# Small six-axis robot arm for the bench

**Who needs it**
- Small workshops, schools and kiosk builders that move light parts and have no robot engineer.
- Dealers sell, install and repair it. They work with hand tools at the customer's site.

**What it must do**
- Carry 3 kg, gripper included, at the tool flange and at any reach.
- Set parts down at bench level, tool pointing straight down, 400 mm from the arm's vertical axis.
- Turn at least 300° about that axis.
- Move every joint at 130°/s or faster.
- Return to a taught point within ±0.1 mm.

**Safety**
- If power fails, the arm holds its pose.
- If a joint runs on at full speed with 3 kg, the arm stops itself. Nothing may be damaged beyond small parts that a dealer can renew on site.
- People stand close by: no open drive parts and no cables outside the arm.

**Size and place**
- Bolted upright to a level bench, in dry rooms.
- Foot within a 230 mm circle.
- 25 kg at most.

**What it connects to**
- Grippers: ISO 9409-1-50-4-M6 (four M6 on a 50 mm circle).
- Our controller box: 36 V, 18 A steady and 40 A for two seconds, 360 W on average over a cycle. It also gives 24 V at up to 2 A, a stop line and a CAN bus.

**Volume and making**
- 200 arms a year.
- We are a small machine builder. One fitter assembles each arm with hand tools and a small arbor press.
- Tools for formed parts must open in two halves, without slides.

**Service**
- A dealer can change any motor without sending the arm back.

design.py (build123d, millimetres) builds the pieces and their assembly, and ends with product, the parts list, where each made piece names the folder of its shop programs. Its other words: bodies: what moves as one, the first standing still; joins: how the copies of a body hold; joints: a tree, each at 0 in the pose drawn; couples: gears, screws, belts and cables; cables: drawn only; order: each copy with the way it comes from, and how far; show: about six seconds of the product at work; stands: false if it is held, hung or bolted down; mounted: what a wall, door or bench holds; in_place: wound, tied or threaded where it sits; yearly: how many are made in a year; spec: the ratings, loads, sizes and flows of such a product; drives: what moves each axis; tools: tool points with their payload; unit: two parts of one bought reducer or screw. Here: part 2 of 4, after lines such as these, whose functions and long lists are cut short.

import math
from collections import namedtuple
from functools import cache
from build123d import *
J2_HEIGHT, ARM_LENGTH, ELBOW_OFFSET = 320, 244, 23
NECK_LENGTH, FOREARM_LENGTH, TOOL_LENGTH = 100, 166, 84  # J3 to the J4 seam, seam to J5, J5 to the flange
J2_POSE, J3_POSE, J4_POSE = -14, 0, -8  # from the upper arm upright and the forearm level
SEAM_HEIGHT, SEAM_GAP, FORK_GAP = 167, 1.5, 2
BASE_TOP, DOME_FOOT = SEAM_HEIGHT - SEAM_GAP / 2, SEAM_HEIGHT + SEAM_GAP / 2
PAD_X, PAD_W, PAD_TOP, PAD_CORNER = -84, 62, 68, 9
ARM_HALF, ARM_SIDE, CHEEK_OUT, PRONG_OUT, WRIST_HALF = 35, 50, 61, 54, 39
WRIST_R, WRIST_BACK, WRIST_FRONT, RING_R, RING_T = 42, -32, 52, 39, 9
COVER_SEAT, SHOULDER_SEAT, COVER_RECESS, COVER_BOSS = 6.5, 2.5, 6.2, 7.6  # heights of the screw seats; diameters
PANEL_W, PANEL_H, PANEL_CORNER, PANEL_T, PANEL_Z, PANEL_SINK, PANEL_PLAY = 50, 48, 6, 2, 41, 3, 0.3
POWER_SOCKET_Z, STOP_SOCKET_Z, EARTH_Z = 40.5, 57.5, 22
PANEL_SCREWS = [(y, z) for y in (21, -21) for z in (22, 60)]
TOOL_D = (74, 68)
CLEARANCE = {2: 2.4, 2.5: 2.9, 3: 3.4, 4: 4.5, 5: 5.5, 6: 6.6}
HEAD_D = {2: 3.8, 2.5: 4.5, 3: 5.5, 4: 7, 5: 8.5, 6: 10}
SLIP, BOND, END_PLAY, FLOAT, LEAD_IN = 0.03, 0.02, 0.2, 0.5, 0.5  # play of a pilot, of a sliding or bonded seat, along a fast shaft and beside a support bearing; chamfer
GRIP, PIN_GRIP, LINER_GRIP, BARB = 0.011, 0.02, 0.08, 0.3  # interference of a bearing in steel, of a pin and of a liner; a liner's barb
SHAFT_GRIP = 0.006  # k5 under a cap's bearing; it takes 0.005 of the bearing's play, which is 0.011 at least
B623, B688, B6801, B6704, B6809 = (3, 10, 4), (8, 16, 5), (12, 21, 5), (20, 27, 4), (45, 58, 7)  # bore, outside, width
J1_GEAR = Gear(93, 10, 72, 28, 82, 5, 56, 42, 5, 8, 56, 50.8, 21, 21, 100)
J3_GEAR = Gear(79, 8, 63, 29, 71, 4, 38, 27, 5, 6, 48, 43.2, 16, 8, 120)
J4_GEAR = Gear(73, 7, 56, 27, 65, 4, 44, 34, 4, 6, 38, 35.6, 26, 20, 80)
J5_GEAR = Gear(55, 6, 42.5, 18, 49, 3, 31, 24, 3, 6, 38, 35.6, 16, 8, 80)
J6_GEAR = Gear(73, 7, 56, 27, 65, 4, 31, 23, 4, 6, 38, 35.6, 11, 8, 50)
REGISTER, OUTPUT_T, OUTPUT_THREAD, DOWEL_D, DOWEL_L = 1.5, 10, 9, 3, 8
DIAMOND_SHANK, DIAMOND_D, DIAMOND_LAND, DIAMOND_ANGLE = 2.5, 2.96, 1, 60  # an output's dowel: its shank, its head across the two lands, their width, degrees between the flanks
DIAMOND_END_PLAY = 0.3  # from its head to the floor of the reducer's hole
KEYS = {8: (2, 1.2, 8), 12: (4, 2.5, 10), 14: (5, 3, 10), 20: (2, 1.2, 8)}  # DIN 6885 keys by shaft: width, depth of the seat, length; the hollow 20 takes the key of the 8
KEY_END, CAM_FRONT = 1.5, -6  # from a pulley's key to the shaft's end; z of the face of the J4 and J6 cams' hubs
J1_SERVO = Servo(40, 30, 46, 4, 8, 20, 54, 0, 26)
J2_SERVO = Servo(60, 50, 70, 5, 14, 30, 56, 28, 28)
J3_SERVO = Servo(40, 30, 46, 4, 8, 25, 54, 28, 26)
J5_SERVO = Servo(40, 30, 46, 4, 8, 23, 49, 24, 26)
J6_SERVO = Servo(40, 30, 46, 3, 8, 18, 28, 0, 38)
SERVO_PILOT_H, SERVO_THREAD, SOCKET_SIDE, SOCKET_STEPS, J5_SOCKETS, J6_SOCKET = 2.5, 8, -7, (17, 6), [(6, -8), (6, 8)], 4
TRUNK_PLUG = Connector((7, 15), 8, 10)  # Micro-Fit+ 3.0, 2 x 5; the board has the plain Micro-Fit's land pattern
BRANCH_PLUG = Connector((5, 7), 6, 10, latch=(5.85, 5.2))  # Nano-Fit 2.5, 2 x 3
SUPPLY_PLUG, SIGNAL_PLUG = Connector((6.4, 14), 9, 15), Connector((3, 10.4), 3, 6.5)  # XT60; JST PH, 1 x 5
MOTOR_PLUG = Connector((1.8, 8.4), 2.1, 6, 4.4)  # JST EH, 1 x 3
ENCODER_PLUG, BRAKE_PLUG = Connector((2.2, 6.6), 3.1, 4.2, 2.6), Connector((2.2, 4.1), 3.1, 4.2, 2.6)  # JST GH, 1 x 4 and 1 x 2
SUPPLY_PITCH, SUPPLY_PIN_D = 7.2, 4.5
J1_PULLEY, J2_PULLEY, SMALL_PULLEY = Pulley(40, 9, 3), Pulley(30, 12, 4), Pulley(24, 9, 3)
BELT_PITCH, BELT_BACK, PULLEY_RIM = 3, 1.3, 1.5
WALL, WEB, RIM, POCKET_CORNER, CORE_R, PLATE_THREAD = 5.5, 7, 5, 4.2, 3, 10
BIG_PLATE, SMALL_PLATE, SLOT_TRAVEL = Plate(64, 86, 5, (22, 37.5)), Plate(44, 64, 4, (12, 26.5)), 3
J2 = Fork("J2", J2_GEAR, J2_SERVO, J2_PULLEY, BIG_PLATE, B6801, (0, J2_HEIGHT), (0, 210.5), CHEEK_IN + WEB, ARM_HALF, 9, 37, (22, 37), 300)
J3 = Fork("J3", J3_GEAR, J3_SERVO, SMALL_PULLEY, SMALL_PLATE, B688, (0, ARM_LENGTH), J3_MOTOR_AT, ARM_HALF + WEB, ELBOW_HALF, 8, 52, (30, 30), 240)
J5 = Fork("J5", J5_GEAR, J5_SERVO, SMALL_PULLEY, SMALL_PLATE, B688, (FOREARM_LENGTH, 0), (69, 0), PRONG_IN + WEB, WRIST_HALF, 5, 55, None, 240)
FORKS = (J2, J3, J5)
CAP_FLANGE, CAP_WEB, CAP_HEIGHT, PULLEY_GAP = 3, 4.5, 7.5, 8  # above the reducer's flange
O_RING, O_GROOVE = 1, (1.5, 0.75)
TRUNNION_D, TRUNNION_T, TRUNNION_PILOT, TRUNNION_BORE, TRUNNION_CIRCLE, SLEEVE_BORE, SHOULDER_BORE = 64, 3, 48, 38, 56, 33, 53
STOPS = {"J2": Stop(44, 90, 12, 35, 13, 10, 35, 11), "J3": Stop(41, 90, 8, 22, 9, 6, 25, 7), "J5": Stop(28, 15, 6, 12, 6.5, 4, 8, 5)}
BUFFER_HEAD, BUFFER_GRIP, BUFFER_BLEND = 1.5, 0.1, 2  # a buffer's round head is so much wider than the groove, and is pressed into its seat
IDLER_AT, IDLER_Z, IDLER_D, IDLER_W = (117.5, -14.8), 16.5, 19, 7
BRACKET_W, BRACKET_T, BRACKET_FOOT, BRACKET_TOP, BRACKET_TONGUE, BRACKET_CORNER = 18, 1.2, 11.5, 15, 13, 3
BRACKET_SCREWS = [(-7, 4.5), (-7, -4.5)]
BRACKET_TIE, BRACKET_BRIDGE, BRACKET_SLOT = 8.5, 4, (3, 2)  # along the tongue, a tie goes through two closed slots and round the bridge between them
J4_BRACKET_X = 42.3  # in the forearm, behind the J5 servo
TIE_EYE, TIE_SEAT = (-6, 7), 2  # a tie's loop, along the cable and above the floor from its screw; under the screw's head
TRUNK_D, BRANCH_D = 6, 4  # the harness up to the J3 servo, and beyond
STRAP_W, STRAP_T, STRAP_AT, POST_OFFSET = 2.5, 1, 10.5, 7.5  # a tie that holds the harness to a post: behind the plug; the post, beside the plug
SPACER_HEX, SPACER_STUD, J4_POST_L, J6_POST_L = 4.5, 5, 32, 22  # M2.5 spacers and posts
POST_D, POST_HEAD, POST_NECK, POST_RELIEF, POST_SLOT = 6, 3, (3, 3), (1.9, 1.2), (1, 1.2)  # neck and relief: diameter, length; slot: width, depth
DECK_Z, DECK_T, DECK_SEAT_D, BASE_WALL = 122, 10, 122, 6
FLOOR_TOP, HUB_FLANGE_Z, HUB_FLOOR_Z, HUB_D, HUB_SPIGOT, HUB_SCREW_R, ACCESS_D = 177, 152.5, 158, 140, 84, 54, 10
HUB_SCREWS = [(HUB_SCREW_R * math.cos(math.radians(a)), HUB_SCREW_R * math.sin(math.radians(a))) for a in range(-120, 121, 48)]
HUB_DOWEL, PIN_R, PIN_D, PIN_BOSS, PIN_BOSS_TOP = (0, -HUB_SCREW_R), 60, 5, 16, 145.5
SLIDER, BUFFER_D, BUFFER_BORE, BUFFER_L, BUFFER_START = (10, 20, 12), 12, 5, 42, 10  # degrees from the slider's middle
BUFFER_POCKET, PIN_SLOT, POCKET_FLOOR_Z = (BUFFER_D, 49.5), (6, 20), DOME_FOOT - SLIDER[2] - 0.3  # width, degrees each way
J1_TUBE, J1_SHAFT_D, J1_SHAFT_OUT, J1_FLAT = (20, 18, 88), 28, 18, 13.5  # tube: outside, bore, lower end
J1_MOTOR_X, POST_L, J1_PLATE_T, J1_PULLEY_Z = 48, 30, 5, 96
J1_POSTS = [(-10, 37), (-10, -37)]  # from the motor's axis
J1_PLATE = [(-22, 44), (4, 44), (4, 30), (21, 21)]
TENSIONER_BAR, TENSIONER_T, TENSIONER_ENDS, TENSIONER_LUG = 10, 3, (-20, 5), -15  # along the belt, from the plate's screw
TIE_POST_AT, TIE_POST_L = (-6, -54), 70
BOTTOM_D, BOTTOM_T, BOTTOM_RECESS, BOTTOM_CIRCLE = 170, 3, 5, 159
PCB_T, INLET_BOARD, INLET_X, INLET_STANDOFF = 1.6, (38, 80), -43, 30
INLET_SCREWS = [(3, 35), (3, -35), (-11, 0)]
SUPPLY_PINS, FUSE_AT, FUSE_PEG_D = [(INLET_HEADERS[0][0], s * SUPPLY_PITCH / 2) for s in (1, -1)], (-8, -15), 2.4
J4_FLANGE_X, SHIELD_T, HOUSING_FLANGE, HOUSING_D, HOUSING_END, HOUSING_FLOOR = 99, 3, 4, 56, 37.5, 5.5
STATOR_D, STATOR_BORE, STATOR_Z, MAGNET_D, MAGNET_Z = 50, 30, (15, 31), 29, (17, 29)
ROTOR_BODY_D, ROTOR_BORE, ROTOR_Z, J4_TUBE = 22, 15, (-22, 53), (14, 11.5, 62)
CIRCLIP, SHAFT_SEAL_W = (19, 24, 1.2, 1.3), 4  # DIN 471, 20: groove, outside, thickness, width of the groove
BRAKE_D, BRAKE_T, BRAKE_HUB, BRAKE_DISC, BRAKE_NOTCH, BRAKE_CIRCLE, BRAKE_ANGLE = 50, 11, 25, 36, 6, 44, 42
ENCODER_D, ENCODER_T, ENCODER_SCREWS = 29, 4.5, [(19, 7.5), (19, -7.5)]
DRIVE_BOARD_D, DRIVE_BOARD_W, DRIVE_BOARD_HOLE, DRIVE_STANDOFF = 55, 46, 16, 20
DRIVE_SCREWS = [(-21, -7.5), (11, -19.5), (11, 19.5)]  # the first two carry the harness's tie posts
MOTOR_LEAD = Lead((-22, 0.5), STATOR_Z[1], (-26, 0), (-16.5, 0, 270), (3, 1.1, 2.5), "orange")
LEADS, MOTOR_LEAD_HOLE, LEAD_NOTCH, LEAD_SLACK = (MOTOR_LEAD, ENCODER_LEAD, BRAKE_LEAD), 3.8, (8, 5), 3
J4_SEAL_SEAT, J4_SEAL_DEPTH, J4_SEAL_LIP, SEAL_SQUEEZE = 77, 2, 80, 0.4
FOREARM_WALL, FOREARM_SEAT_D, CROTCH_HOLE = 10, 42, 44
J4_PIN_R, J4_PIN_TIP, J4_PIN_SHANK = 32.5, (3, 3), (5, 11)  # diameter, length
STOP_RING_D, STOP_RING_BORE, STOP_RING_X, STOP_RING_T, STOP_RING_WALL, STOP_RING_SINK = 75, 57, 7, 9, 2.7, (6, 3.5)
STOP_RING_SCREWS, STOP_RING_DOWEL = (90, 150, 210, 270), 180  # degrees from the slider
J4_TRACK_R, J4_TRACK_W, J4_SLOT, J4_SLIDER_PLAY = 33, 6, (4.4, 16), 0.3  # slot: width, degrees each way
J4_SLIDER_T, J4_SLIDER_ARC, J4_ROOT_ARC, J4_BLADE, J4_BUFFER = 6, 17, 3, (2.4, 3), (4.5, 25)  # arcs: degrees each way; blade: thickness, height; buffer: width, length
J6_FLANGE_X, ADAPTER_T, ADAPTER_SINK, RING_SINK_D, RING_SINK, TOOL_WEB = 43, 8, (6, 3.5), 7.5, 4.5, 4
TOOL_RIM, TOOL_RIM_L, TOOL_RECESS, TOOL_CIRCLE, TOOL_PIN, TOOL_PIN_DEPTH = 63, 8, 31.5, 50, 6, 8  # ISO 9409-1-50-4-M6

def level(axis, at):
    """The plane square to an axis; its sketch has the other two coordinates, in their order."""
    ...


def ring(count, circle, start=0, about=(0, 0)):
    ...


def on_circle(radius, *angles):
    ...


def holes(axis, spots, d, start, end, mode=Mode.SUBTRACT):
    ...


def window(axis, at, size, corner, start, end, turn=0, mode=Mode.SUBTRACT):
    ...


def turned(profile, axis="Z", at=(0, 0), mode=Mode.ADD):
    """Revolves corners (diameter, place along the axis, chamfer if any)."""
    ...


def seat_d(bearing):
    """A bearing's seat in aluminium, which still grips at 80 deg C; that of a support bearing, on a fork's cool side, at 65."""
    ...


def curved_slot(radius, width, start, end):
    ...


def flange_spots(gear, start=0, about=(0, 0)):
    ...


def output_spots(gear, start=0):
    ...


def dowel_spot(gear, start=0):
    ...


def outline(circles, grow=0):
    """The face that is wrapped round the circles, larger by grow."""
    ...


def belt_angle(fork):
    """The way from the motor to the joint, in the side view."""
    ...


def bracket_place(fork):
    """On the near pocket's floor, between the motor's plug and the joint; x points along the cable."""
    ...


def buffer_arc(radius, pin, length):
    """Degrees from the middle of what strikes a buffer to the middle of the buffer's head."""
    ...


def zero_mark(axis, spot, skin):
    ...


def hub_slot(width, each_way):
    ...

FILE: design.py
def make_j1_hub():
    """The J1 seal's lip runs on its rim."""
    with BuildPart() as hub:
        face, pilot, top = DECK_Z + J1_GEAR.reach, HUB_SPIGOT - SLIP, DOME_FOOT + 4
        turned([(J1_TUBE[0], face), (J1_GEAR.output, face), (J1_GEAR.output, face - REGISTER, LEAD_IN), (78, face - REGISTER, LEAD_IN), (78, HUB_FLANGE_Z),
                (HUB_D, HUB_FLANGE_Z, 1.5), (HUB_D, DOME_FOOT, LEAD_IN), (pilot, DOME_FOOT), (pilot, top, LEAD_IN), (70, top, 1), (70, HUB_FLOOR_Z), (J1_TUBE[0], HUB_FLOOR_Z, LEAD_IN)])
        holes("Z", output_spots(J1_GEAR), CLEARANCE[J1_GEAR.out_screw], face, HUB_FLOOR_Z)
        holes("Z", dowel_spot(J1_GEAR), DIAMOND_SHANK - PIN_GRIP, face, HUB_FLOOR_Z)
        holes("Z", HUB_SCREWS, CLEARANCE[5], HUB_FLANGE_Z, DOME_FOOT)
        holes("Z", HUB_SCREWS, ACCESS_D, HUB_FLANGE_Z, HUB_FLOOR_Z)
        holes("Z", [HUB_DOWEL], 4 - PIN_GRIP, HUB_FLANGE_Z, DOME_FOOT)
        for slot, floor in ((BUFFER_POCKET, POCKET_FLOOR_Z), (PIN_SLOT, HUB_FLANGE_Z)):
            extrude(level("Z", floor) * hub_slot(*slot), DOME_FOOT - floor, dir=(0, 0, 1), mode=Mode.SUBTRACT)
    return hub.part


def make_j1_stop_slider():
    with BuildPart() as slider:
        Box(*SLIDER, align=(Align.CENTER, Align.CENTER, Align.MIN))
        holes("Z", [(0, 0)], PIN_D - PIN_GRIP, 0, SLIDER[2])
    return slider.part


def j4_track(width, each_way, play=0):
    """An arc that shares the inner wall of the slider's pocket."""
    return curved_slot(J4_TRACK_R + (width - J4_TRACK_W) / 2, width - play, -each_way, each_way)


def j4_pocket():
    return j4_track(J4_TRACK_W, J4_SLIDER_ARC + buffer_arc(J4_TRACK_R, J4_TRACK_W - J4_SLIDER_PLAY, J4_BUFFER[1]))


def make_j4_stop_ring():
    """z = 0 faces the reducer's flange."""
    with BuildPart() as stop_ring:
        rim, spots = STOP_RING_D - SLIP, on_circle(J4_TRACK_R, *STOP_RING_SCREWS)
        turned([(STOP_RING_BORE, 0, 0.3), (rim, 0, 0.3), (rim, STOP_RING_T, LEAD_IN), (STOP_RING_BORE, STOP_RING_T, 0.3)])
        extrude(level("Z", STOP_RING_WALL) * j4_pocket(), STOP_RING_T, dir=(0, 0, 1), mode=Mode.SUBTRACT)
        extrude(j4_track(*J4_SLOT), STOP_RING_WALL, dir=(0, 0, 1), mode=Mode.SUBTRACT)
        holes("Z", spots, CLEARANCE[3], 0, STOP_RING_T)
        holes("Z", spots, STOP_RING_SINK[0], 0, STOP_RING_SINK[1])
        holes("Z", on_circle(J4_TRACK_R, STOP_RING_DOWEL), DOWEL_D - PIN_GRIP, 0, STOP_RING_T)
    return stop_ring.part


def j4_slider_steps():
    """Outline and height of its body, of the root that passes the ring's slot, and of the blade."""
    root, wall = j4_track(J4_SLOT[0], J4_ROOT_ARC, J4_SLIDER_PLAY), J4_SLIDER_T + STOP_RING_WALL
    with BuildSketch() as blade:
        add(root)
        Rectangle(STOP_RING_D, J4_BLADE[0], mode=Mode.INTERSECT)
    return [(j4_track(J4_TRACK_W, J4_SLIDER_ARC, J4_SLIDER_PLAY), J4_SLIDER_T), (root, wall), (blade.sketch, wall + J4_BLADE[1])]


def make_j4_stop_slider():
    with BuildPart() as slider:
        for shape, height in j4_slider_steps():
            extrude(shape, height, dir=(0, 0, 1))
    return slider.part


def curved_buffer(radius, pin, width, length, head, thick):
    """About the joint's axis: a hollow face that beds what strikes it, a curved shank and a round head."""
    arc = buffer_arc(radius, pin, length)
    (end,) = on_circle(radius, arc)
    with BuildPart() as block:
        with BuildSketch() as shape:
            add(curved_slot(radius, width, 0, arc))
            with Locations(end):
                add(Rot(0, 0, arc + 90) * Face(Wire.make_circle(head / 2)))
            fillet([v for v in shape.vertices() if math.dist((v.X, v.Y), end) < head / 2 + 0.01 and math.degrees(math.atan2(v.Y, v.X)) < arc], BUFFER_BLEND)
            with Locations((radius, 0)):
                Circle(pin / 2, mode=Mode.SUBTRACT)
            fillet(shape.vertices().sort_by_distance((radius, 0))[:2], width / 15)
        extrude(amount=thick / 2, both=True)
    return block.part


def groove_buffer(joint):
    stop = STOPS[joint]
    return curved_buffer(stop.radius, stop.pin, stop.width, stop.buffer, stop.groove + BUFFER_HEAD + BUFFER_GRIP, stop.depth)


def make_j2_buffer():
    return groove_buffer("J2")


def make_j3_buffer():
    return groove_buffer("J3")


def make_j4_buffer():
    return curved_buffer(J4_TRACK_R, J4_TRACK_W - J4_SLIDER_PLAY, *J4_BUFFER, J4_TRACK_W, J4_SLIDER_T)


def make_j5_buffer():
    return groove_buffer("J5")


def tie_post(length):
    """The harness's tie lies in its neck, under a slotted head; its M2.5 stud is below z = 0."""
    with BuildPart() as post:
        (neck, wide), (relief, run), head = POST_NECK, POST_RELIEF, length - POST_HEAD
        turned([(0, -SPACER_STUD), (2.5, -SPACER_STUD, 0.3), (2.5, -run), (relief, -run), (relief, 0), (POST_D, 0), (POST_D, head - wide), (neck, head - wide),
                (neck, head), (POST_D, head), (POST_D, length, LEAD_IN), (0, length)])
        with Locations((0, 0, length)):
            Box(2 * POST_D, POST_SLOT[0], 2 * POST_SLOT[1], mode=Mode.SUBTRACT)
    return post.part


def make_j4_tie_post():
    return tie_post(J4_POST_L)


def make_j6_tie_post():
    return tie_post(J6_POST_L)


def liner(outside, bore, collar, wall, length):
    """An acetal tube that keeps the cable off the metal. Its collar stands on z = 0, its neck is pressed through a wall, and its barb springs out behind."""
    with BuildPart() as tube:
        neck, shank, back = outside + LINER_GRIP, outside - 0.4, -wall - END_PLAY
        turned([(bore, 1.5, 0.8), (collar, 1.5, 0.3), (collar, 0), (neck, 0), (neck, back), (neck + 2 * BARB, back), (neck + 2 * BARB, back - 0.5), (shank, back - 2), (shank, -length, 0.3), (bore, -length, LEAD_IN)])
    return tube.part


def make_j1_cable_tube():
    return liner(*J1_TUBE[:2], J1_TUBE[0] + 6, HUB_FLOOR_Z - DECK_Z - J1_GEAR.reach, HUB_FLOOR_Z - J1_TUBE[2])


def make_j4_cable_tube():
    return liner(*J4_TUBE[:2], J4_TUBE[0] + 4, FOREARM_WALL, FOREARM_WALL + J4_GEAR.reach + J4_TUBE[2])


def make_cable_sleeve():
    wall = TRUNNION_T + WEB + FORK_GAP + B6809[2]
    return liner(TRUNNION_BORE, SLEEVE_BORE, TRUNNION_BORE + 6, wall, wall + 3)


def make_trunnion():
    """The reducer locates the link along the axis; the support bearing slides on this seat. Two of its screws, put in the threads, jack it out."""
    with BuildPart() as trunnion:
        step, end, pilot, journal = FLOAT - WEB - FORK_GAP, -WEB - FORK_GAP - B6809[2], TRUNNION_PILOT - SLIP, B6809[0] - BOND
        turned([(TRUNNION_BORE, TRUNNION_T, LEAD_IN), (TRUNNION_D, TRUNNION_T, LEAD_IN), (TRUNNION_D, 0), (pilot, 0), (pilot, step, LEAD_IN),
                (journal, step), (journal, end, LEAD_IN), (TRUNNION_BORE, end)])
        holes("Z", ring(4, TRUNNION_CIRCLE, 45), CLEARANCE[3], 0, TRUNNION_T)
        holes("Z", ring(2, TRUNNION_CIRCLE), 3, 0, TRUNNION_T)
    return trunnion.part


def o_ring_d(gear):
    """The middle of the O-ring and its groove."""
    return gear.rear + 2 + O_RING


def o_ring_groove(gear, face):
    turned([(o_ring_d(gear) + s * O_GROOVE[0], face + z) for s, z in ((-1, 0), (1, 0), (1, O_GROOVE[1]), (-1, O_GROOVE[1]))], mode=Mode.SUBTRACT)


def input_cap(fork):
    """Closes a reducer and carries the outer bearing of its input shaft; z = 0 is the back of the reducer's flange."""
    gear, (_, outside, width) = fork.gear, fork.bearing
    with BuildPart() as cap:
        step, floor = gear.circle - HEAD_D[gear.screw] - 1, REGISTER + width + END_PLAY
        turned([(gear.rear, 0, 0.3), (gear.flange, 0, 0.3), (gear.flange, CAP_FLANGE, LEAD_IN), (step, CAP_FLANGE), (step, CAP_WEB, LEAD_IN), (outside + 8, CAP_WEB),
                (outside + 8, CAP_HEIGHT, LEAD_IN), (outside - 3, CAP_HEIGHT), (outside - 3, floor), (outside + BOND, floor), (outside + BOND, REGISTER, LEAD_IN), (gear.rear, REGISTER)])
        o_ring_groove(gear, 0)
        holes("Z", flange_spots(gear), CLEARANCE[gear.screw], 0, CAP_FLANGE)
    return cap.part


def key_z(gear):
    return gear.thick - 2 - KEYS[gear.shaft][2] / 2


def pulley_key_z(d, end):
    return end - KEY_END - KEYS[d][2] / 2


def key_top(d):
    width, depth, _ = KEYS[d]
    return d / 2 - depth + width


def keyway(d, start, end):
    with Locations((0, 0, (start + end) / 2)):
        Box(KEYS[d][0], key_top(d) + 0.1, abs(end - start), align=(Align.CENTER, Align.MIN, Align.CENTER), mode=Mode.SUBTRACT)


def keyseat(d, z):
    width, depth, length = KEYS[d]
    with BuildSketch(level("Y", d / 2)) as slot, Locations((0, z)):
        SlotOverall(length, width, rotation=90)
    extrude(slot.sketch, depth, both=True, mode=Mode.SUBTRACT)


def shaft_end(fork):
    return fork.gear.thick + PULLEY_GAP + fork.pulley.width


def input_shaft(fork):
    """Along the reducer's z: the inner bearing and the cam slide on; behind the collar, the outer bearing is pressed on; then the pulley."""
    gear, d = fork.gear, fork.gear.shaft
    with BuildPart() as shaft:
        nose, end, collar = 0.3 - gear.reach, shaft_end(fork), inner_ring_d(fork.bearing) - 0.1
        journal, shoulder = d - BOND, gear.thick + REGISTER
        tight = shoulder + fork.bearing[2]
        turned([(0, nose), (journal, nose, LEAD_IN), (journal, gear.thick - 0.5), (collar, gear.thick - 0.5), (collar, shoulder), (d + SHAFT_GRIP, shoulder), (d + SHAFT_GRIP, tight),
                (journal, tight + 0.5), (journal, end, LEAD_IN), (0, end)])
        keyseat(d, key_z(gear))
        keyseat(d, pulley_key_z(d, end))
    return shaft.part


def make_j2_input_cap():
    return input_cap(J2)


def make_j3_input_cap():
    return input_cap(J3)


def make_j5_input_cap():
    return input_cap(J5)


def make_j2_input_shaft():
    return input_shaft(J2)


def make_j3_input_shaft():
    return input_shaft(J3)


def make_j5_input_shaft():
    return input_shaft(J5)


def make_idler_post():
    with BuildPart() as post:
        turned([(3.2, 0), (9, 0, 0.3), (9, IDLER_Z - 2, LEAD_IN), (5.2, IDLER_Z - 2), (5.2, IDLER_Z), (3.2, IDLER_Z)])
    return post.part


def make_idler_roller():
    """It runs on the belt's back, which mustn't bend round less than this; z = 0 is its bearing's lower face."""
    with BuildPart() as roller:
        low, high, bore = (B623[2] - IDLER_W) / 2, (B623[2] + IDLER_W) / 2, seat_d(B623)
        turned([(B623[1] - 2, low), (IDLER_D, low, 0.3), (IDLER_D, high, 0.3), (bore, high, LEAD_IN), (bore, 0), (B623[1] - 2, 0)])
    return roller.part


J4_BEARING_Z = (J4_GEAR.thick + SHIELD_T, HOUSING_END - HOUSING_FLOOR)
J4_KEY_Z = (key_z(J4_GEAR) + 1, HOUSING_END + BRAKE_T / 2)  # in the cam, and in the brake's hub
BRAKE_SCREWS = ring(3, BRAKE_CIRCLE, BRAKE_ANGLE)


def make_j4_end_shield():
    with BuildPart() as shield:
        back, front, (_, outside, width) = J4_GEAR.thick, J4_BEARING_Z[0], B6704
        rim, pilot = J4_GEAR.flange - 0.2, STATOR_D - SLIP
        turned([(J4_GEAR.rear, back, 0.3), (rim, back, 0.3), (rim, front), (pilot, front), (pilot, front + width, LEAD_IN), (seat_d(B6704), front + width, LEAD_IN),
                (seat_d(B6704), front), (outside - 3, front), (outside - 3, back + REGISTER), (J4_GEAR.rear, back + REGISTER)])
        o_ring_groove(J4_GEAR, back)
        holes("Z", flange_spots(J4_GEAR), CLEARANCE[J4_GEAR.screw], back, front)
    return shield.part


def make_j4_motor_housing():
    with BuildPart() as housing:
        (front, floor), (_, outside, width), rim = J4_BEARING_Z, B6704, J4_GEAR.flange - 0.2
        turned([(STATOR_D, front, LEAD_IN), (rim, front), (rim, front + HOUSING_FLANGE, LEAD_IN), (HOUSING_D, front + HOUSING_FLANGE), (HOUSING_D, HOUSING_END, LEAD_IN),
                (outside - 3, HOUSING_END), (outside - 3, floor + width + END_PLAY), (seat_d(B6704), floor + width + END_PLAY), (seat_d(B6704), floor, LEAD_IN), (STATOR_D - 2, floor), (STATOR_D - 2, STATOR_Z[1]), (STATOR_D, STATOR_Z[1])])
        holes("Z", flange_spots(J4_GEAR), CLEARANCE[J4_GEAR.screw], front, front + HOUSING_FLANGE)
        holes("Z", DRIVE_SCREWS + BRAKE_SCREWS, 2.5, floor, HOUSING_END)
        holes("Z", [MOTOR_LEAD.start], MOTOR_LEAD_HOLE, floor, HOUSING_END)
    return housing.part


def make_j4_rotor_shaft():
    """It runs right through the reducer, to a seal in the output. A circlip holds the cam against the front bearing."""
    with BuildPart() as shaft:
        d, low, high, (groove, _, _, wide) = J4_GEAR.shaft - BOND, J4_BEARING_Z[0] + B6704[2], J4_BEARING_Z[1], CIRCLIP
        turned([(ROTOR_BORE, ROTOR_Z[0]), (d, ROTOR_Z[0], LEAD_IN), (d, low), (ROTOR_BODY_D, low), (ROTOR_BODY_D, high, 0.3), (d, high), (d, ROTOR_Z[1], LEAD_IN), (ROTOR_BORE, ROTOR_Z[1])])
        turned([(groove, CAM_FRONT - wide), (ROTOR_BODY_D, CAM_FRONT - wide), (ROTOR_BODY_D, CAM_FRONT), (groove, CAM_FRONT)], mode=Mode.SUBTRACT)
        for z in J4_KEY_Z:
            keyseat(J4_GEAR.shaft, z)
    return shaft.part


def servo_spots(servo):
    return ring(4, servo.circle, 45)


def make_j6_motor_adapter():
    with BuildPart() as adapter:
        back, rim = J6_GEAR.thick, J6_GEAR.flange - 0.2
        turned([(J6_GEAR.rear, back, 0.3), (rim, back, 0.3), (rim, back + CAP_FLANGE, LEAD_IN), (HOUSING_D, back + CAP_FLANGE), (HOUSING_D, back + ADAPTER_T, LEAD_IN),
                (J6_SERVO.pilot, back + ADAPTER_T, LEAD_IN), (J6_SERVO.pilot, back + REGISTER), (J6_GEAR.rear, back + REGISTER)])
        holes("Z", flange_spots(J6_GEAR), CLEARANCE[J6_GEAR.screw], back, back + CAP_FLANGE)
        holes("Z", servo_spots(J6_SERVO), CLEARANCE[J6_SERVO.screw], back, back + ADAPTER_T)
        holes("Z", servo_spots(J6_SERVO), ADAPTER_SINK[0], back, back + ADAPTER_SINK[1])
    return adapter.part


RING_FRONT = J6_FLANGE_X - WRIST_FRONT - RING_T


def make_wrist_ring():
    with BuildPart() as wrist_ring:
        step, spigot, bore = J6_FLANGE_X - WRIST_FRONT - 0.2, J6_GEAR.flange - 0.2, J6_GEAR.pilot + 0.2
        turned([(bore, 0, LEAD_IN), (spigot, 0, LEAD_IN), (spigot, step), (2 * RING_R, step), (2 * RING_R, RING_FRONT, 0.8), (bore, RING_FRONT)])
        holes("Z", flange_spots(J6_GEAR), CLEARANCE[J6_GEAR.screw], 0, RING_FRONT)
        holes("Z", flange_spots(J6_GEAR), RING_SINK_D, RING_FRONT + RING_SINK, RING_FRONT)
        zero_mark("X", (0, RING_FRONT), RING_R)  # on top
    return wrist_ring.part


def make_tool_flange():
    with BuildPart() as flange:
        back, face, output, skirt = RING_FRONT - 0.5, J6_FLANGE_X - TOOL_LENGTH, -J6_GEAR.reach, J6_GEAR.pilot + 2
        turned([(skirt, back, LEAD_IN), (TOOL_D[0], back, 0.3), (TOOL_D[1], face + TOOL_RIM_L, 0.8), (TOOL_RIM, face + TOOL_RIM_L), (TOOL_RIM, face, LEAD_IN), (TOOL_RECESS, face, LEAD_IN), (TOOL_RECESS, output - TOOL_WEB), (8, output - TOOL_WEB),
                (8, output), (J6_GEAR.output, output), (J6_GEAR.output, output + REGISTER, LEAD_IN), (skirt, output + REGISTER)])
        holes("Z", output_spots(J6_GEAR), CLEARANCE[J6_GEAR.out_screw], output, output - TOOL_WEB)
        holes("Z", dowel_spot(J6_GEAR), DIAMOND_SHANK - PIN_GRIP, output, output - TOOL_WEB)
        holes("Z", ring(4, TOOL_CIRCLE, 45), 6, face, output + REGISTER)
        holes("Z", ring(1, TOOL_CIRCLE), TOOL_PIN, face, face + TOOL_PIN_DEPTH)
        zero_mark("X", (0, RING_FRONT), TOOL_D[0] / 2)  # on top
    return flange.part


# ------------------------------------------------------------------ plates, sheet and boards but for the panel
def plate_features(servo, thick, slots):
    holes("Z", [(0, 0)], servo.pilot + 0.4, 0, thick)
    holes("Z", servo_spots(servo), CLEARANCE[servo.screw], 0, thick)
    with BuildSketch() as shape, Locations(*slots):
        SlotCenterToCenter(SLOT_TRAVEL, CLEARANCE[4])
    extrude(shape.sketch, thick, mode=Mode.SUBTRACT)


def motor_plate(fork):
    with BuildPart() as plate:
        window("Z", (0, 0), fork.plate[:2], 6, 0, fork.plate.thick, mode=Mode.ADD)
        plate_features(fork.servo, fork.plate.thick, [(a * fork.plate.slots[0], b * fork.plate.slots[1]) for a in (1, -1) for b in (1, -1)])
    return plate.part


def make_big_motor_plate():
    return motor_plate(J2)


def make_small_motor_plate():
    return motor_plate(J3)


def make_j1_motor_plate():
    with BuildPart() as plate:
        with BuildSketch() as shape:
            Polygon(*J1_PLATE[::-1], *[(x, -y) for x, y in J1_PLATE], align=None)
            fillet(shape.vertices(), 3)
        extrude(amount=J1_PLATE_T)
        plate_features(J1_SERVO, J1_PLATE_T, J1_POSTS)
    return plate.part


def make_j1_tensioner():
    """It hangs on a plate screw, under the plate; its own screw pushes the plate's edge away from the reducer."""
    with BuildPart() as tensioner:
        (back, front), top = TENSIONER_ENDS, TENSIONER_BAR - TENSIONER_T
        with BuildSketch(Plane.YZ):
            Polygon((back, -TENSIONER_T), (front, -TENSIONER_T), (front, 0), (TENSIONER_LUG, 0), (TENSIONER_LUG, top), (back, top), align=None)
        extrude(amount=TENSIONER_BAR / 2, both=True)
        holes("Z", [(0, 0)], CLEARANCE[4], -TENSIONER_T, 0)
        holes("Y", [(0, J1_PLATE_T / 2)], 3, back, TENSIONER_LUG)
    return tensioner.part


def inlet_spots():
    return [(INLET_X + x, -y) for x, y in INLET_SCREWS]


def make_bottom_plate():
    with BuildPart() as plate:
        holes("Z", [(0, 0)], BOTTOM_D, 0, BOTTOM_T, Mode.ADD)
        holes("Z", ring(6, BOTTOM_CIRCLE, 30), CLEARANCE[3], 0, BOTTOM_T)
    return plate.part

def make_panel():
    with BuildPart() as panel:
        window("Z", (0, PANEL_Z), (PANEL_W, PANEL_H), PANEL_CORNER, 0, PANEL_T, mode=Mode.ADD)
        holes("Z", PANEL_SCREWS, CLEARANCE[3], 0, PANEL_T)
        for z, d in ((POWER_SOCKET_Z, 16.2), (STOP_SOCKET_Z, 8.2), (EARTH_Z, CLEARANCE[4])):
            holes("Z", [(0, z)], d, 0, PANEL_T)
    return panel.part


def tie_slots(along):
    with BuildSketch() as slots, Locations((along, 0)), GridLocations(0, BRACKET_BRIDGE + BRACKET_SLOT[1], 1, 2):
        RectangleRounded(*BRACKET_SLOT, 0.2)
    return slots.sketch


def bent_strip(corners, bends):
    """A bracket with the holes in its foot; bends are pairs of an inner and an outer corner."""
    with BuildPart() as strip:
        with BuildSketch(Plane.XZ) as shape:
            Polygon((0, BRACKET_T), (-BRACKET_FOOT, BRACKET_T), (-BRACKET_FOOT, 0), (BRACKET_T, 0), *corners, align=None)
            for inner, outer in [((0, BRACKET_T), (BRACKET_T, 0)), *bends]:
                fillet(shape.vertices().sort_by_distance(inner)[0], BRACKET_T)
                fillet(shape.vertices().sort_by_distance(outer)[0], 2 * BRACKET_T)
        extrude(amount=BRACKET_W / 2, both=True)
        holes("Z", BRACKET_SCREWS, CLEARANCE[3], 0, BRACKET_T)
    return strip.part


def make_cable_bracket():
    """The harness is tied down on its tongue."""
    inner, outer = (BRACKET_T, BRACKET_TOP - BRACKET_T), (0, BRACKET_TOP)
    with BuildPart() as bracket:
        add(bent_strip([inner, (BRACKET_TONGUE, inner[1]), (BRACKET_TONGUE, BRACKET_TOP), outer], [(inner, outer)]))
        fillet(bracket.edges().group_by(Axis.X)[-1].filter_by(Axis.Z), BRACKET_CORNER)
        extrude(level("Z", BRACKET_TOP) * tie_slots(BRACKET_TIE), BRACKET_T, both=True, mode=Mode.SUBTRACT)
    return bracket.part


def make_j4_cable_bracket():
    """Its tongue stands upright, and takes the twist of the harness that comes through J4."""
    with BuildPart() as bracket:
        add(bent_strip([(BRACKET_T, BRACKET_TONGUE), (0, BRACKET_TONGUE)], []))
        fillet(bracket.edges().group_by(Axis.Z)[-1].filter_by(Axis.X), BRACKET_CORNER)
        extrude(Plane.ZY * tie_slots(BRACKET_TIE), BRACKET_T, both=True, mode=Mode.SUBTRACT)
    return bracket.part


def make_inlet_board():
    with BuildPart() as board:
        window("Z", (0, 0), INLET_BOARD, 4, 0, PCB_T, mode=Mode.ADD)
        holes("Z", INLET_SCREWS, 3.2, 0, PCB_T)
        holes("Z", SUPPLY_PINS, SUPPLY_PIN_D, 0, PCB_T)
        holes("Z", [FUSE_AT], FUSE_PEG_D, 0, PCB_T)
    return board.part


def make_j4_drive_board():
    with BuildPart() as board:
        holes("Z", [(0, 0)], DRIVE_BOARD_D, 0, PCB_T, Mode.ADD)
        Box(2 * DRIVE_BOARD_D, DRIVE_BOARD_W, 4 * PCB_T, mode=Mode.INTERSECT)
        holes("Z", [(0, 0)], DRIVE_BOARD_HOLE, 0, PCB_T)
        holes("Z", DRIVE_SCREWS, 2.7, 0, PCB_T)
        for x, y in (lead.rim for lead in LEADS):
            angle = math.degrees(math.atan2(y, x))
            window("Z", *on_circle(math.hypot(x, y) + LEAD_NOTCH[0] / 2 - 1.5, angle), LEAD_NOTCH, 1.5, 0, PCB_T, angle)
    return board.part


# ------------------------------------------------------------------ bought reducers
J4_PIN_AT = (0, J4_PIN_R)  # the flange is ordered with this hole


def collar_d(gear):
    """The crossed roller bearing's race."""
    return max(gear.output + 4, gear.cup + 3)


def make_reducer(gear):
    """Circular spline and the outer ring of the crossed roller bearing, with its lip seal."""
    with BuildPart() as unit:
        z, back, race, bore = -gear.reach, gear.thick, collar_d(gear) + 0.2, gear.cup + 0.2
        rear = [(gear.rear, back + 4), (J1_SHAFT_D + 0.2, back + 4), (J1_SHAFT_D + 0.2, back), (bore, back)] if gear is J1_GEAR else [(gear.rear, back + REGISTER - 0.1), (bore, back + REGISTER - 0.1)]
        turned([(gear.output + 0.2, z + 3), (gear.pilot, z + 3, LEAD_IN), (gear.pilot, 0), (gear.flange, 0), (gear.flange, back), (gear.rear, back), *rear,
                (bore, z + OUTPUT_T + 0.1), (race, z + OUTPUT_T + 0.1), (race, z + 5.9), (gear.output + 0.2, z + 5.9)])
        holes("Z", flange_spots(gear), CLEARANCE[gear.screw], 0, back)
        if gear is J4_GEAR:
            holes("Z", [J4_PIN_AT], J4_PIN_SHANK[0] - GRIP, 0, back)
    return unit.part


def make_flexspline(gear):
    """The thin cup, with the output flange that is the crossed roller bearing's inner ring."""
    with BuildPart() as unit:
        z, mouth, centre = -gear.reach, gear.thick - 0.3, gear.centre - GRIP
        turned([(centre, z), (gear.output, z, 0.3), (gear.output, z + 6), (collar_d(gear), z + 6), (collar_d(gear), z + OUTPUT_T), (gear.cup, z + OUTPUT_T),
                (gear.cup, mouth), (gear.cup - 1.2, mouth), (gear.cup - 1.2, z + OUTPUT_T + 1), (centre, z + OUTPUT_T + 1)])
        holes("Z", output_spots(gear), gear.out_screw, z, z + OUTPUT_THREAD)
        holes("Z", dowel_spot(gear), DOWEL_D, z, z + DOWEL_L / 2 + DIAMOND_END_PLAY)
    return unit.part


def make_wave_generator(gear, bearing=None):
    """The cam in its thin ball bearing."""
    with BuildPart() as unit:
        d, back, front, cam = gear.shaft, gear.thick - 0.5, OUTPUT_T + 1.5 - gear.reach, gear.cup - 1.4
        if gear is J1_GEAR:
            end = gear.thick + J1_SHAFT_OUT
            hub = [(J1_SHAFT_D, back), (J1_SHAFT_D, end, LEAD_IN), (d, end), (d, front), (J1_SHAFT_D, front), (J1_SHAFT_D, back - 7)]
        elif bearing:
            nose, ring_d = bearing[2] - gear.reach, inner_ring_d(bearing) - 0.1
            hub = [(d, back), (d, nose), (ring_d, nose), (ring_d, front), (d + 8, front), (d + 8, back - 7)]
        elif gear is J4_GEAR:
            end, nose = J4_BEARING_Z[0], ROTOR_BODY_D - 0.4
            hub = [(nose, back), (nose, end), (d, end), (d, CAM_FRONT), (d + 8, CAM_FRONT), (d + 8, back - 7)]
        else:
            hub = [(d, back), (d, CAM_FRONT + 3), (CLEARANCE[3], CAM_FRONT + 3), (CLEARANCE[3], CAM_FRONT), (d + 8, CAM_FRONT), (d + 8, back - 7)]
        turned([(cam, back - 7), (cam, back), *hub])
        if gear is J1_GEAR:
            with Locations((0, J1_FLAT, gear.thick + 6)):
                Box(J1_SHAFT_D, 4, J1_SHAFT_OUT, align=(Align.CENTER, Align.MIN, Align.MIN), mode=Mode.SUBTRACT)
        else:
            keyway(d, back - KEYS[d][2] - 1.6, back + 5)
    return unit.part


# ------------------------------------------------------------------ bought motors, pulleys and belts
def servo_section(servo, start, end):
    with Locations((0, 0, -(start + end) / 2)):
        Box(servo.square, servo.square, end - start)
        Cylinder(servo.circle / 2 + servo.screw + (servo is J6_SERVO), end - start, mode=Mode.INTERSECT)


def servo_length(servo):
    return servo.motor + servo.brake + servo.drive


def sockets(servo):
    """A servo's sockets, in and out: mouth and kind of plug."""
    length, face = servo_length(servo), servo.square / 2
    if servo is J5_SERVO:
        return [(Pos(*spot, -length) * Rot(180, 0, 0), BRANCH_PLUG) for spot in J5_SOCKETS]
    if servo is J6_SERVO:
        return [(Pos(face, 0, -servo.motor - J6_SOCKET) * Rot(0, 90, 0), BRANCH_PLUG)]
    kinds = {J1_SERVO: [TRUNK_PLUG], J2_SERVO: [TRUNK_PLUG, TRUNK_PLUG], J3_SERVO: [TRUNK_PLUG, BRANCH_PLUG]}[servo]
    return [(Pos(face, SOCKET_SIDE, step - length) * Rot(0, 90, 0), kind) for step, kind in zip(SOCKET_STEPS, kinds)]


J6_POST_Z = POST_OFFSET - J6_SOCKET - J6_SERVO.motor


def plug_outline(kind):
    """One corner is cut, as a key."""
    with BuildSketch() as shape:
        Rectangle(*kind.nose)
        chamfer(shape.vertices().sort_by_distance(kind.nose)[0], min(1.5, kind.nose[0] / 2))
    return shape.sketch


def make_motor(servo):
    with BuildPart() as motor:
        servo_section(servo, 0, servo.motor)
        holes("Z", [(0, 0)], servo.pilot, 0, SERVO_PILOT_H, Mode.ADD)
        holes("Z", [(0, 0)], servo.shaft + 0.1, SERVO_PILOT_H, -servo.motor)
        holes("Z", [(0, 0)], servo.square / 2 + 1, -7.9, 5.9 - servo.motor)
        holes("Z", servo_spots(servo), servo.screw, 0, -SERVO_THREAD)
        if servo is J6_SERVO:
            holes("X", [(0, J6_POST_Z)], 2.5, servo.square / 2, servo.square / 2 - SPACER_STUD - 1)
    return motor.part


def make_rotor(servo):
    with BuildPart() as rotor:
        d, core, tail = servo.shaft, servo.square / 2, 1 - servo.motor - servo.brake
        turned([(0, servo.reach), (d, servo.reach, LEAD_IN), (d, -8), (core, -8), (core, 6 - servo.motor), (d, 6 - servo.motor), (d, tail), (0, tail)])
        if servo is J6_SERVO:
            keyseat(d, J6_GEAR.thick + ADAPTER_T - key_z(J6_GEAR) - 1)
            holes("Z", [(0, 0)], 3, servo.reach, servo.reach - 7)
        else:
            keyseat(d, pulley_key_z(d, servo.reach))
    return rotor.part


def make_brake(servo):
    with BuildPart() as brake:
        servo_section(servo, servo.motor, servo.motor + servo.brake)
        holes("Z", [(0, 0)], servo.shaft + 0.1, 0, -servo_length(servo))
    return brake.part


def make_encoder_and_drive(servo):
    with BuildPart() as drive:
        servo_section(servo, servo.motor + servo.brake, servo_length(servo))
        for mouth, kind in sockets(servo):
            extrude(mouth * plug_outline(kind), -kind.depth, mode=Mode.SUBTRACT)
    return drive.part


def make_ring(outside, bore, start, end):
    with BuildPart() as plain:
        turned([(bore, start), (outside, start), (outside, end), (bore, end)])
    return plain.part


def make_stator():
    with BuildPart() as stator:
        (front, back), d = STATOR_Z, STATOR_D - 0.04
        turned([(STATOR_BORE + 2, front, 1), (d - 3, front, 1), (d - 3, front + 3), (d, front + 3), (d, back), (STATOR_BORE, back), (STATOR_BORE, front + 3), (STATOR_BORE + 2, front + 3)])
    return stator.part


def make_j4_brake():
    """Magnet, springs, armature and counterplate; the board's spacers and the motor's lead pass in notches of its rim."""
    with BuildPart() as brake:
        bore, slit = BRAKE_HUB + 0.4, BRAKE_DISC + 0.4
        turned([(bore, 0), (BRAKE_D, 0), (BRAKE_D, BRAKE_T, 0.3), (bore, BRAKE_T), (bore, 3.1), (slit, 3.1), (slit, 1.4), (bore, 1.4)])
        holes("Z", BRAKE_SCREWS, CLEARANCE[2.5], 0, BRAKE_T)
        holes("Z", ENCODER_SCREWS, 2, BRAKE_T - 5, BRAKE_T)
        for x, y in [*DRIVE_SCREWS, MOTOR_LEAD.start]:
            window("Z", (1.1 * x, 1.1 * y), (BRAKE_NOTCH + 0.2 * math.hypot(x, y), BRAKE_NOTCH), 2.8, 0, BRAKE_T, math.degrees(math.atan2(y, x)))
    return brake.part


def make_j4_brake_disc():
    with BuildPart() as disc:
        bore, end = J4_GEAR.shaft, BRAKE_T - 0.5
        turned([(bore, 0.5), (BRAKE_HUB, 0.5), (BRAKE_HUB, 1.5), (BRAKE_DISC, 1.5), (BRAKE_DISC, 3), (BRAKE_HUB, 3), (BRAKE_HUB, end), (bore, end)])
        keyway(bore, 0, BRAKE_T)
    return disc.part


def make_read_head():
    with BuildPart() as head:
        window("Z", (19, 0), (11, 22), 2, 0, ENCODER_T, mode=Mode.ADD)
        holes("Z", [(0, 0)], ENCODER_D + 1, 0, ENCODER_T)
        holes("Z", ENCODER_SCREWS, CLEARANCE[2], 0, ENCODER_T)
    return head.part


def tip_r(pulley):
    return pulley.teeth * BELT_PITCH / math.tau - 0.38


@cache
def make_pulley(pulley, bore, flanges=2):
    """A reducer's pulley has no outer flange, so that the belt slides on. The set screw bears on the key, and ends below the grooves' floor."""
    with BuildPart() as wheel:
        tip, rim, flange = 2 * tip_r(pulley), 2 * tip_r(pulley) + 3.4, PULLEY_RIM - 0.3
        with BuildSketch():
            Circle(tip / 2)
            with PolarLocations(tip / 2 - 0.3, pulley.teeth, 180 / pulley.teeth):
                Circle(0.92, mode=Mode.SUBTRACT)
        extrude(amount=pulley.width)
        for z in (0, pulley.width - flange)[:flanges]:
            holes("Z", [(0, 0)], rim, z, z + flange, Mode.ADD)
        holes("Z", [(0, 0)], bore, 0, pulley.width)
        if bore in KEYS:
            keyway(bore, 0, pulley.width)
        holes("Y", [(0, pulley.width / 2)], pulley.screw, 0, rim)
    return wheel.part


def make_belt(pulley, span, idler=None):
    """From one pulley at the origin to the other along x."""
    wheels = [(0, 0, tip_r(pulley), 0), (span, 0, tip_r(pulley), 0)] + ([(*idler, -IDLER_D / 2 - BELT_BACK, 0)] if idler else [])
    with BuildPart() as belt:
        with BuildSketch(level("Z", PULLEY_RIM)):
            add(outline(wheels, BELT_BACK))
            add(outline(wheels), mode=Mode.SUBTRACT)
        extrude(amount=pulley.width - 2 * PULLEY_RIM)
    return belt.part


# ------------------------------------------------------------------ standard parts
def inner_ring_d(bearing):
    return bearing[0] + 0.32 * (bearing[1] - bearing[0])


def raceway(bearing, edge, play):
    floor, low, high = inner_ring_d(bearing) - 1 + 2 * play, bearing[2] / 3 + play, 2 * bearing[2] / 3 - play
    return [(edge, low), (floor, low), (floor, high), (edge, high)]


@cache
def inner_ring(bearing):
    with BuildPart() as race:
        outside, (bore, _, width) = inner_ring_d(bearing), bearing
        turned([(bore, 0, 0.2), (outside, 0), *raceway(bearing, outside, 0), (outside, width), (bore, width, 0.2)])
    return race.part


@cache
def outer_ring(bearing):
    with BuildPart() as race:
        bore, (_, outside, width) = inner_ring_d(bearing) + 0.4, bearing
        turned([(bore, 0), (outside, 0, 0.3), (outside, width, 0.3), (bore, width), *raceway(bearing, bore, 0.1)[::-1]])
    return race.part


def hex_socket(across, top, depth):
    with BuildSketch(level("Z", top)) as shape:
        RegularPolygon(across / 2, 6, major_radius=False)
    extrude(shape.sketch, -depth, mode=Mode.SUBTRACT)


@cache
def cap_screw(d, length):
    with BuildPart() as screw:
        turned([(0, -length), (d, -length, d / 10), (d, 0), (HEAD_D[d], 0), (HEAD_D[d], d, d / 10), (0, d)])
        hex_socket({2: 1.5, 2.5: 2, 3: 2.5, 4: 3, 5: 4, 6: 5}[d], d, 0.55 * d)
    return screw.part


@cache
def button_screw(d, length):
    with BuildPart() as screw:
        turned([(0, -length), (d, -length, d / 10), (d, 0), (1.9 * d, 0), (1.9 * d, 0.08 * d), (1.73 * d, 0.22 * d), (0.85 * d, 0.55 * d), (0, 0.55 * d)])
        hex_socket({3: 2, 4: 2.5}[d], 0.55 * d, 0.33 * d)
    return screw.part


@cache
def set_screw(d, length):
    with BuildPart() as screw:
        turned([(0, -length), (d, -length, 0.12 * d), (d, 0), (0, 0)])
        hex_socket(d / 2, 0, d / 2)
    return screw.part


@cache
def dowel(d, length):
    with BuildPart() as pin:
        turned([(0, 0), (d, 0, d / 10), (d, length, d / 10), (0, length)])
    return pin.part


@cache
def make_diamond_pin():
    """Its round shank is pressed into the link, up to the head. The head bears across the radius only, along y, so it clocks the output and leaves the centring to the register."""
    with BuildPart() as pin:
        step, slope = DOWEL_L / 2, math.tan(math.radians(DIAMOND_ANGLE / 2))
        turned([(0, 0), (DIAMOND_SHANK, 0, DIAMOND_SHANK / 10), (DIAMOND_SHANK, step), (DIAMOND_D, step), (DIAMOND_D, DOWEL_L, LEAD_IN), (0, DOWEL_L)])
        tip = math.sqrt(DIAMOND_D**2 - DIAMOND_LAND**2) / 2 + DIAMOND_LAND / 2 / slope
        with BuildSketch(level("Z", step)):
            Circle(DOWEL_D)
            Polygon((tip * slope, 0), (0, tip), (-tip * slope, 0), (0, -tip), align=None, mode=Mode.SUBTRACT)
        extrude(amount=step, mode=Mode.SUBTRACT)
    return pin.part


def make_pull_dowel(stop):
    """With a thread to draw it out by."""
    with BuildPart() as pin:
        add(dowel(stop.pin, stop.length))
        holes("Z", [(0, 0)], {6: 4, 8: 5, 12: 6}[stop.pin], stop.length, stop.length - stop.pin)
    return pin.part


def make_stepped_pin():
    with BuildPart() as pin:
        (tip, step), (shank, length) = J4_PIN_TIP, J4_PIN_SHANK
        turned([(0, 0), (tip, 0, 0.3), (tip, step), (shank, step), (shank, step + length, 0.4), (0, step + length)])
    return pin.part


def make_circlip():
    with BuildPart() as clip:
        groove, outside, thick, _ = CIRCLIP
        turned([(groove, 0), (outside, 0), (outside, thick), (groove, thick)])
        Box(outside, 2, 4 * thick, align=(Align.MIN, Align.CENTER, Align.CENTER), mode=Mode.SUBTRACT)
    return clip.part


def make_buffer():
    """A length of tube, as it lies in its curved pocket."""
    with BuildPart() as tube:
        with BuildSketch(Plane.XZ), Locations((PIN_R, BUFFER_D / 2)):
            Circle(BUFFER_D / 2)
            Circle(BUFFER_BORE / 2, mode=Mode.SUBTRACT)
        revolve(axis=Axis.Z, revolution_arc=math.degrees(BUFFER_L / PIN_R))
    return tube.part


@cache
def make_key(d):
    """It lies in the seat of a shaft along z."""
    width, depth, length = KEYS[d]
    with BuildPart() as key:
        with BuildSketch(level("Y", d / 2 - depth)):
            SlotOverall(length, width, rotation=90)
        extrude(amount=-width)
    return key.part


@cache
def make_hexagon(across, d, length, stud=0):
    """A nut, or a spacer with a stud below z = 0."""
    with BuildPart() as spacer:
        with BuildSketch():
            RegularPolygon(across / 2, 6, major_radius=False)
        extrude(amount=length)
        holes("Z", [(0, 0)], d, length, length - min(10, length - 2) if stud else 0)
        if stud:
            holes("Z", [(0, 0)], d, 0, -stud, Mode.ADD)
    return spacer.part


def make_o_ring(gear):
    with BuildPart() as seal:
        Torus(o_ring_d(gear) / 2, O_RING / 2)
    return seal.part


def make_shaft_seal(bore, outside, width):
    """Its case is pressed into a bore; its lip, which is open to z = 0, presses on the shaft."""
    with BuildPart() as seal:
        case, lip = outside + 0.3, bore - 0.6
        turned([(outside - 2, 0), (case, 0, 0.4), (case, width), (bore + 1, width), (lip, 1.2), (lip, 0.6), (bore + 2, 0.6), (bore + 3, width - 1.2), (outside - 2, width - 1.2)])
    return seal.part


def make_j4_seal():
    """Its foot is stretched over the reducer's flange, below z = 0; its lip crosses the seam and presses on the forearm's end."""
    with BuildPart() as seal:
        flange, top = J4_GEAR.flange, SEAM_GAP + SEAL_SQUEEZE
        turned([(flange - 1.6, -J4_SEAL_DEPTH), (J4_SEAL_SEAT, -J4_SEAL_DEPTH), (J4_SEAL_SEAT, 0), (J4_SEAL_LIP, SEAM_GAP - 0.4), (J4_SEAL_LIP, top), (J4_SEAL_LIP - 2, top), (flange, -0.4), (flange - 1.6, -0.4)])
    return seal.part


def make_blanking_plug():
    """Its bead catches behind the cast wall."""
    with BuildPart() as plug:
        d = CROTCH_HOLE
        turned([(0, 2), (d + 8, 2, 1), (d + 8, 0), (d + 1, 0), (d + 1, -WALL), (d + 2.4, -WALL - 0.4), (d - 1, -WALL - 1.8), (d - 6, -WALL - 1.8), (d - 6, 0), (0, 0)])
    return plug.part


def make_sealing_cap():
    """It keeps J6's grease in, behind the tool flange."""
    with BuildPart() as cap:
        outside, inside = J6_GEAR.centre + 0.7, J6_GEAR.centre - 3
        turned([(0, 0), (outside, 0), (outside, 4, LEAD_IN), (inside, 4), (inside, 1.5), (0, 1.5)])
    return cap.part


def make_cable_tie():
    """A screw mount with its tie drawn shut; the cable runs along x."""
    with BuildPart() as tie:
        along, high = TIE_EYE
        window("Z", (-2, 0), (13, 9), 2, 0, high - TRUNK_D / 2 - 0.5, mode=Mode.ADD)
        holes("X", [(0, high)], TRUNK_D + 2.4, along - 1.5, along + 1.5, Mode.ADD)
        holes("X", [(0, high)], TRUNK_D, along - 1.5, along + 1.5)
        holes("Z", [(0, 0)], CLEARANCE[3], 0, TIE_SEAT)
        holes("Z", [(0, 0)], COVER_RECESS, TIE_SEAT, high)
    return tie.part


def make_strap(circles, head):
    """A cable tie drawn shut round the circles; the first is the harness."""
    with BuildPart() as strap:
        extrude(outline(circles, STRAP_T), STRAP_W, dir=(0, 0, 1))
        window("Z", head, (3, 3), 0.5, 0, STRAP_W, mode=Mode.ADD)
        extrude(outline(circles), STRAP_W, dir=(0, 0, 1), mode=Mode.SUBTRACT)
    return strap.part


def make_post_tie():
    return make_strap([((POST_D + BRANCH_D) / 2, 0, BRANCH_D / 2, 0), (0, 0, POST_NECK[0] / 2, 0)], (POST_D / 2 + BRANCH_D + 1.5, 0))


@cache
def make_bracket_tie(d):
    """The harness lies on the plane x = 0, and the bracket's bridge behind it."""
    return make_strap([(d / 2, 0, d / 2, 0), *((0.1 - BRACKET_T, s * (BRACKET_BRIDGE / 2 - 0.1), 0.1, 0) for s in (1, -1))], (d / 2, d / 2 + 1.5))


@cache
def make_plug(kind):
    with BuildPart() as plug:
        extrude(offset(plug_outline(kind), 0.02, kind=Kind.INTERSECTION, mode=Mode.PRIVATE), -kind.depth)
        window("Z", (0, 0), (kind.nose[0] + 1.6, kind.nose[1] + 1), 1, 0, kind.out, mode=Mode.ADD)
        if kind.latch:
            Box(kind.latch[0] - 0.35, kind.latch[1] - 2.2, kind.out, align=(Align.MIN, Align.CENTER, Align.MIN))
    return plug.part


@cache
def make_header(kind):
    """Its mouth lies at z = 0."""
    with BuildPart() as header:
        window("Z", (0, 0), (kind.nose[0] + 2, kind.nose[1] + 1.6), 0.5, -kind.header, 0, mode=Mode.ADD)
        if kind.latch:
            Box(*kind.latch, kind.header, align=(Align.MIN, Align.CENTER, Align.MAX))
        extrude(plug_outline(kind), -kind.depth, mode=Mode.SUBTRACT)
    return header.part


def make_panel_socket(thread, rim, height, depth, pins):
    with BuildPart() as socket:
        turned([(0, -depth), (thread, -depth), (thread, 0), (rim, 0), (rim, height, height / 3), (thread - 2, height), (thread - 2, height - 2), (0, height - 2)])
        holes("Z", ring(pins, thread / 2.3), thread / 9, height - 2, -4)
    return socket.part


# ------------------------------------------------------------------ places
UPPER_ARM = Pos(0, 0, J2_HEIGHT) * Rot(0, J2_POSE, 0)
ELBOW = UPPER_ARM * Pos(0, 0, ARM_LENGTH) * Rot(0, J3_POSE, 0)
FOREARM = ELBOW * Pos(NECK_LENGTH, 0, ELBOW_OFFSET) * Rot(J4_POSE, 0, 0)
WRIST = FOREARM * Pos(FOREARM_LENGTH, 0, 0)
FLOOR = Pos(0, 0, 0)
CARRIER, CARRIED = {J2: FLOOR, J3: UPPER_ARM, J5: FOREARM}, {J2: UPPER_ARM, J3: ELBOW, J5: WRIST}
FAR, NEAR, FORWARD, BACKWARD, OVER = Rot(-90, 0, 0), Rot(90, 0, 0), Rot(0, 90, 0), Rot(0, -90, 0), Rot(180, 0, 0)
REARWARD = Location(Plane((0, 0, 0), (0, -1, 0), (-1, 0, 0)))

GEAR_AT = {f: CARRIER[f] * Pos(f.axis[0], f.floor, f.axis[1]) * FAR for f in FORKS}
OUTPUT_AT = {f: CARRIED[f] * Pos(0, f.floor, 0) * FAR for f in FORKS}
INPUT_AT = {f: GEAR_AT[f] * Rot(0, 0, -belt_angle(f)) for f in FORKS}
MOTOR_AT = {f: CARRIER[f] * Pos(f.motor[0], f.floor, f.motor[1]) * FAR * Rot(0, 0, -belt_angle(f)) for f in FORKS}
TRUNNION_AT = {f: CARRIER[f] * Pos(f.axis[0], -f.floor, f.axis[1]) * NEAR for f in FORKS}
BRACKET_AT = {f: CARRIER[f] * bracket_place(f) for f in FORKS}
J4_BRACKET_AT = FOREARM * Pos(J4_BRACKET_X, -J5.floor, 0) * NEAR
BRACKET_TIE_AT = [*(BRACKET_AT[f] * Pos(BRACKET_TIE + STRAP_W / 2, 0, BRACKET_TOP) * BACKWARD for f in FORKS), J4_BRACKET_AT * Pos(BRACKET_T, 0, BRACKET_TIE - STRAP_W / 2)]
PULLEY_AT = {f: [at[f] * Pos(0, 0, f.gear.thick + PULLEY_GAP) for at in (INPUT_AT, MOTOR_AT)] for f in FORKS}
IDLER_POST_AT = FOREARM * Pos(IDLER_AT[0], J5.floor, IDLER_AT[1]) * FAR
J1_AT = Pos(0, 0, DECK_Z) * OVER
J1_PLATE_AT = Pos(J1_MOTOR_X, 0, DECK_Z - POST_L - J1_PLATE_T)
J1_MOTOR_AT = J1_PLATE_AT * Rot(0, 0, 180)
TENSIONER_AT = [J1_PLATE_AT * Pos(spot) * Rot(0, 0, -90) for spot in J1_POSTS]
J1_PULLEY_AT = [Pos(0, 0, J1_PULLEY_Z + J1_PULLEY.width) * Rot(0, 180, 0), Pos(J1_MOTOR_X, 0, J1_PULLEY_Z)]
J4_AT = ELBOW * Pos(J4_FLANGE_X, 0, ELBOW_OFFSET) * BACKWARD
J4_OUTPUT_AT = FOREARM * Pos(J4_FLANGE_X - NECK_LENGTH, 0, 0) * BACKWARD
STOP_RING_AT = FOREARM * level("X", STOP_RING_X).location * Rot(0, 0, 180)
J6_AT = WRIST * Pos(J6_FLANGE_X, 0, 0) * BACKWARD
J6_MOTOR_AT = WRIST * Pos(J6_FLANGE_X - J6_GEAR.thick - ADAPTER_T, 0, 0) * FORWARD * Rot(0, 0, -90)
BOTTOM_AT = Pos(0, 0, BOTTOM_RECESS - BOTTOM_T)
TIE_AT = [Pos(*TIE_POST_AT, DECK_Z - TIE_POST_L) * OVER, *(MOTOR_AT[f] * Pos(*f.tie, -2 * f.floor) * OVER for f in (J2, J3))]
INLET_BOARD_AT = Pos(INLET_X, 0, DECK_Z - INLET_STANDOFF) * OVER
DRIVE_BOARD_AT = J4_AT * Pos(0, 0, HOUSING_END + DRIVE_STANDOFF)
PANEL_AT, WRIST_CAP_AT = Pos(PAD_X + PANEL_SINK, 0, 0) * REARWARD, WRIST * Pos(WRIST_BACK, 0, 0) * REARWARD
SHOULDER_COVER_AT = [Rot(0, 0, a) * Pos(0, -CHEEK_OUT, 0) * NEAR for a in (0, 180)]
ARM_COVER_AT = [UPPER_ARM * Rot(0, 0, a) * Pos(0, -ARM_SIDE, 0) * NEAR for a in (0, 180)]
FOREARM_COVER_AT = [FOREARM * Rot(a, 0, 0) * Pos(0, -PRONG_OUT, 0) * NEAR for a in (0, 180)]
DOWELLED = {"J1": (J1_AT, J1_GEAR), "J3": (OUTPUT_AT[J3], J3_GEAR), "J4": (J4_OUTPUT_AT, J4_GEAR), "J5": (OUTPUT_AT[J5], J5_GEAR), "J6": (J6_AT, J6_GEAR)}
SERVO_AT = {"J1": (J1_MOTOR_AT, J1_SERVO), **{f.joint: (MOTOR_AT[f], f.servo) for f in FORKS}, "J6": (J6_MOTOR_AT, J6_SERVO)}

PLUG_KINDS = {"Plug": TRUNK_PLUG, "Branch plug": BRANCH_PLUG, "Supply plug": SUPPLY_PLUG, "Signal plug": SIGNAL_PLUG, "Motor plug": MOTOR_PLUG, "Encoder plug": ENCODER_PLUG, "Brake plug": BRAKE_PLUG}
SUPPLY, STOP, LEAD_PLUGS = "Supply plug-1", "Signal plug-1", ["Motor plug-1", "Encoder plug-1", "Brake plug-1"]
TO_J1, TRUNK, J1_IN, J2_IN, J2_OUT, J3_IN = TRUNK_PLUGS = [f"Plug-{k + 1}" for k in range(6)]
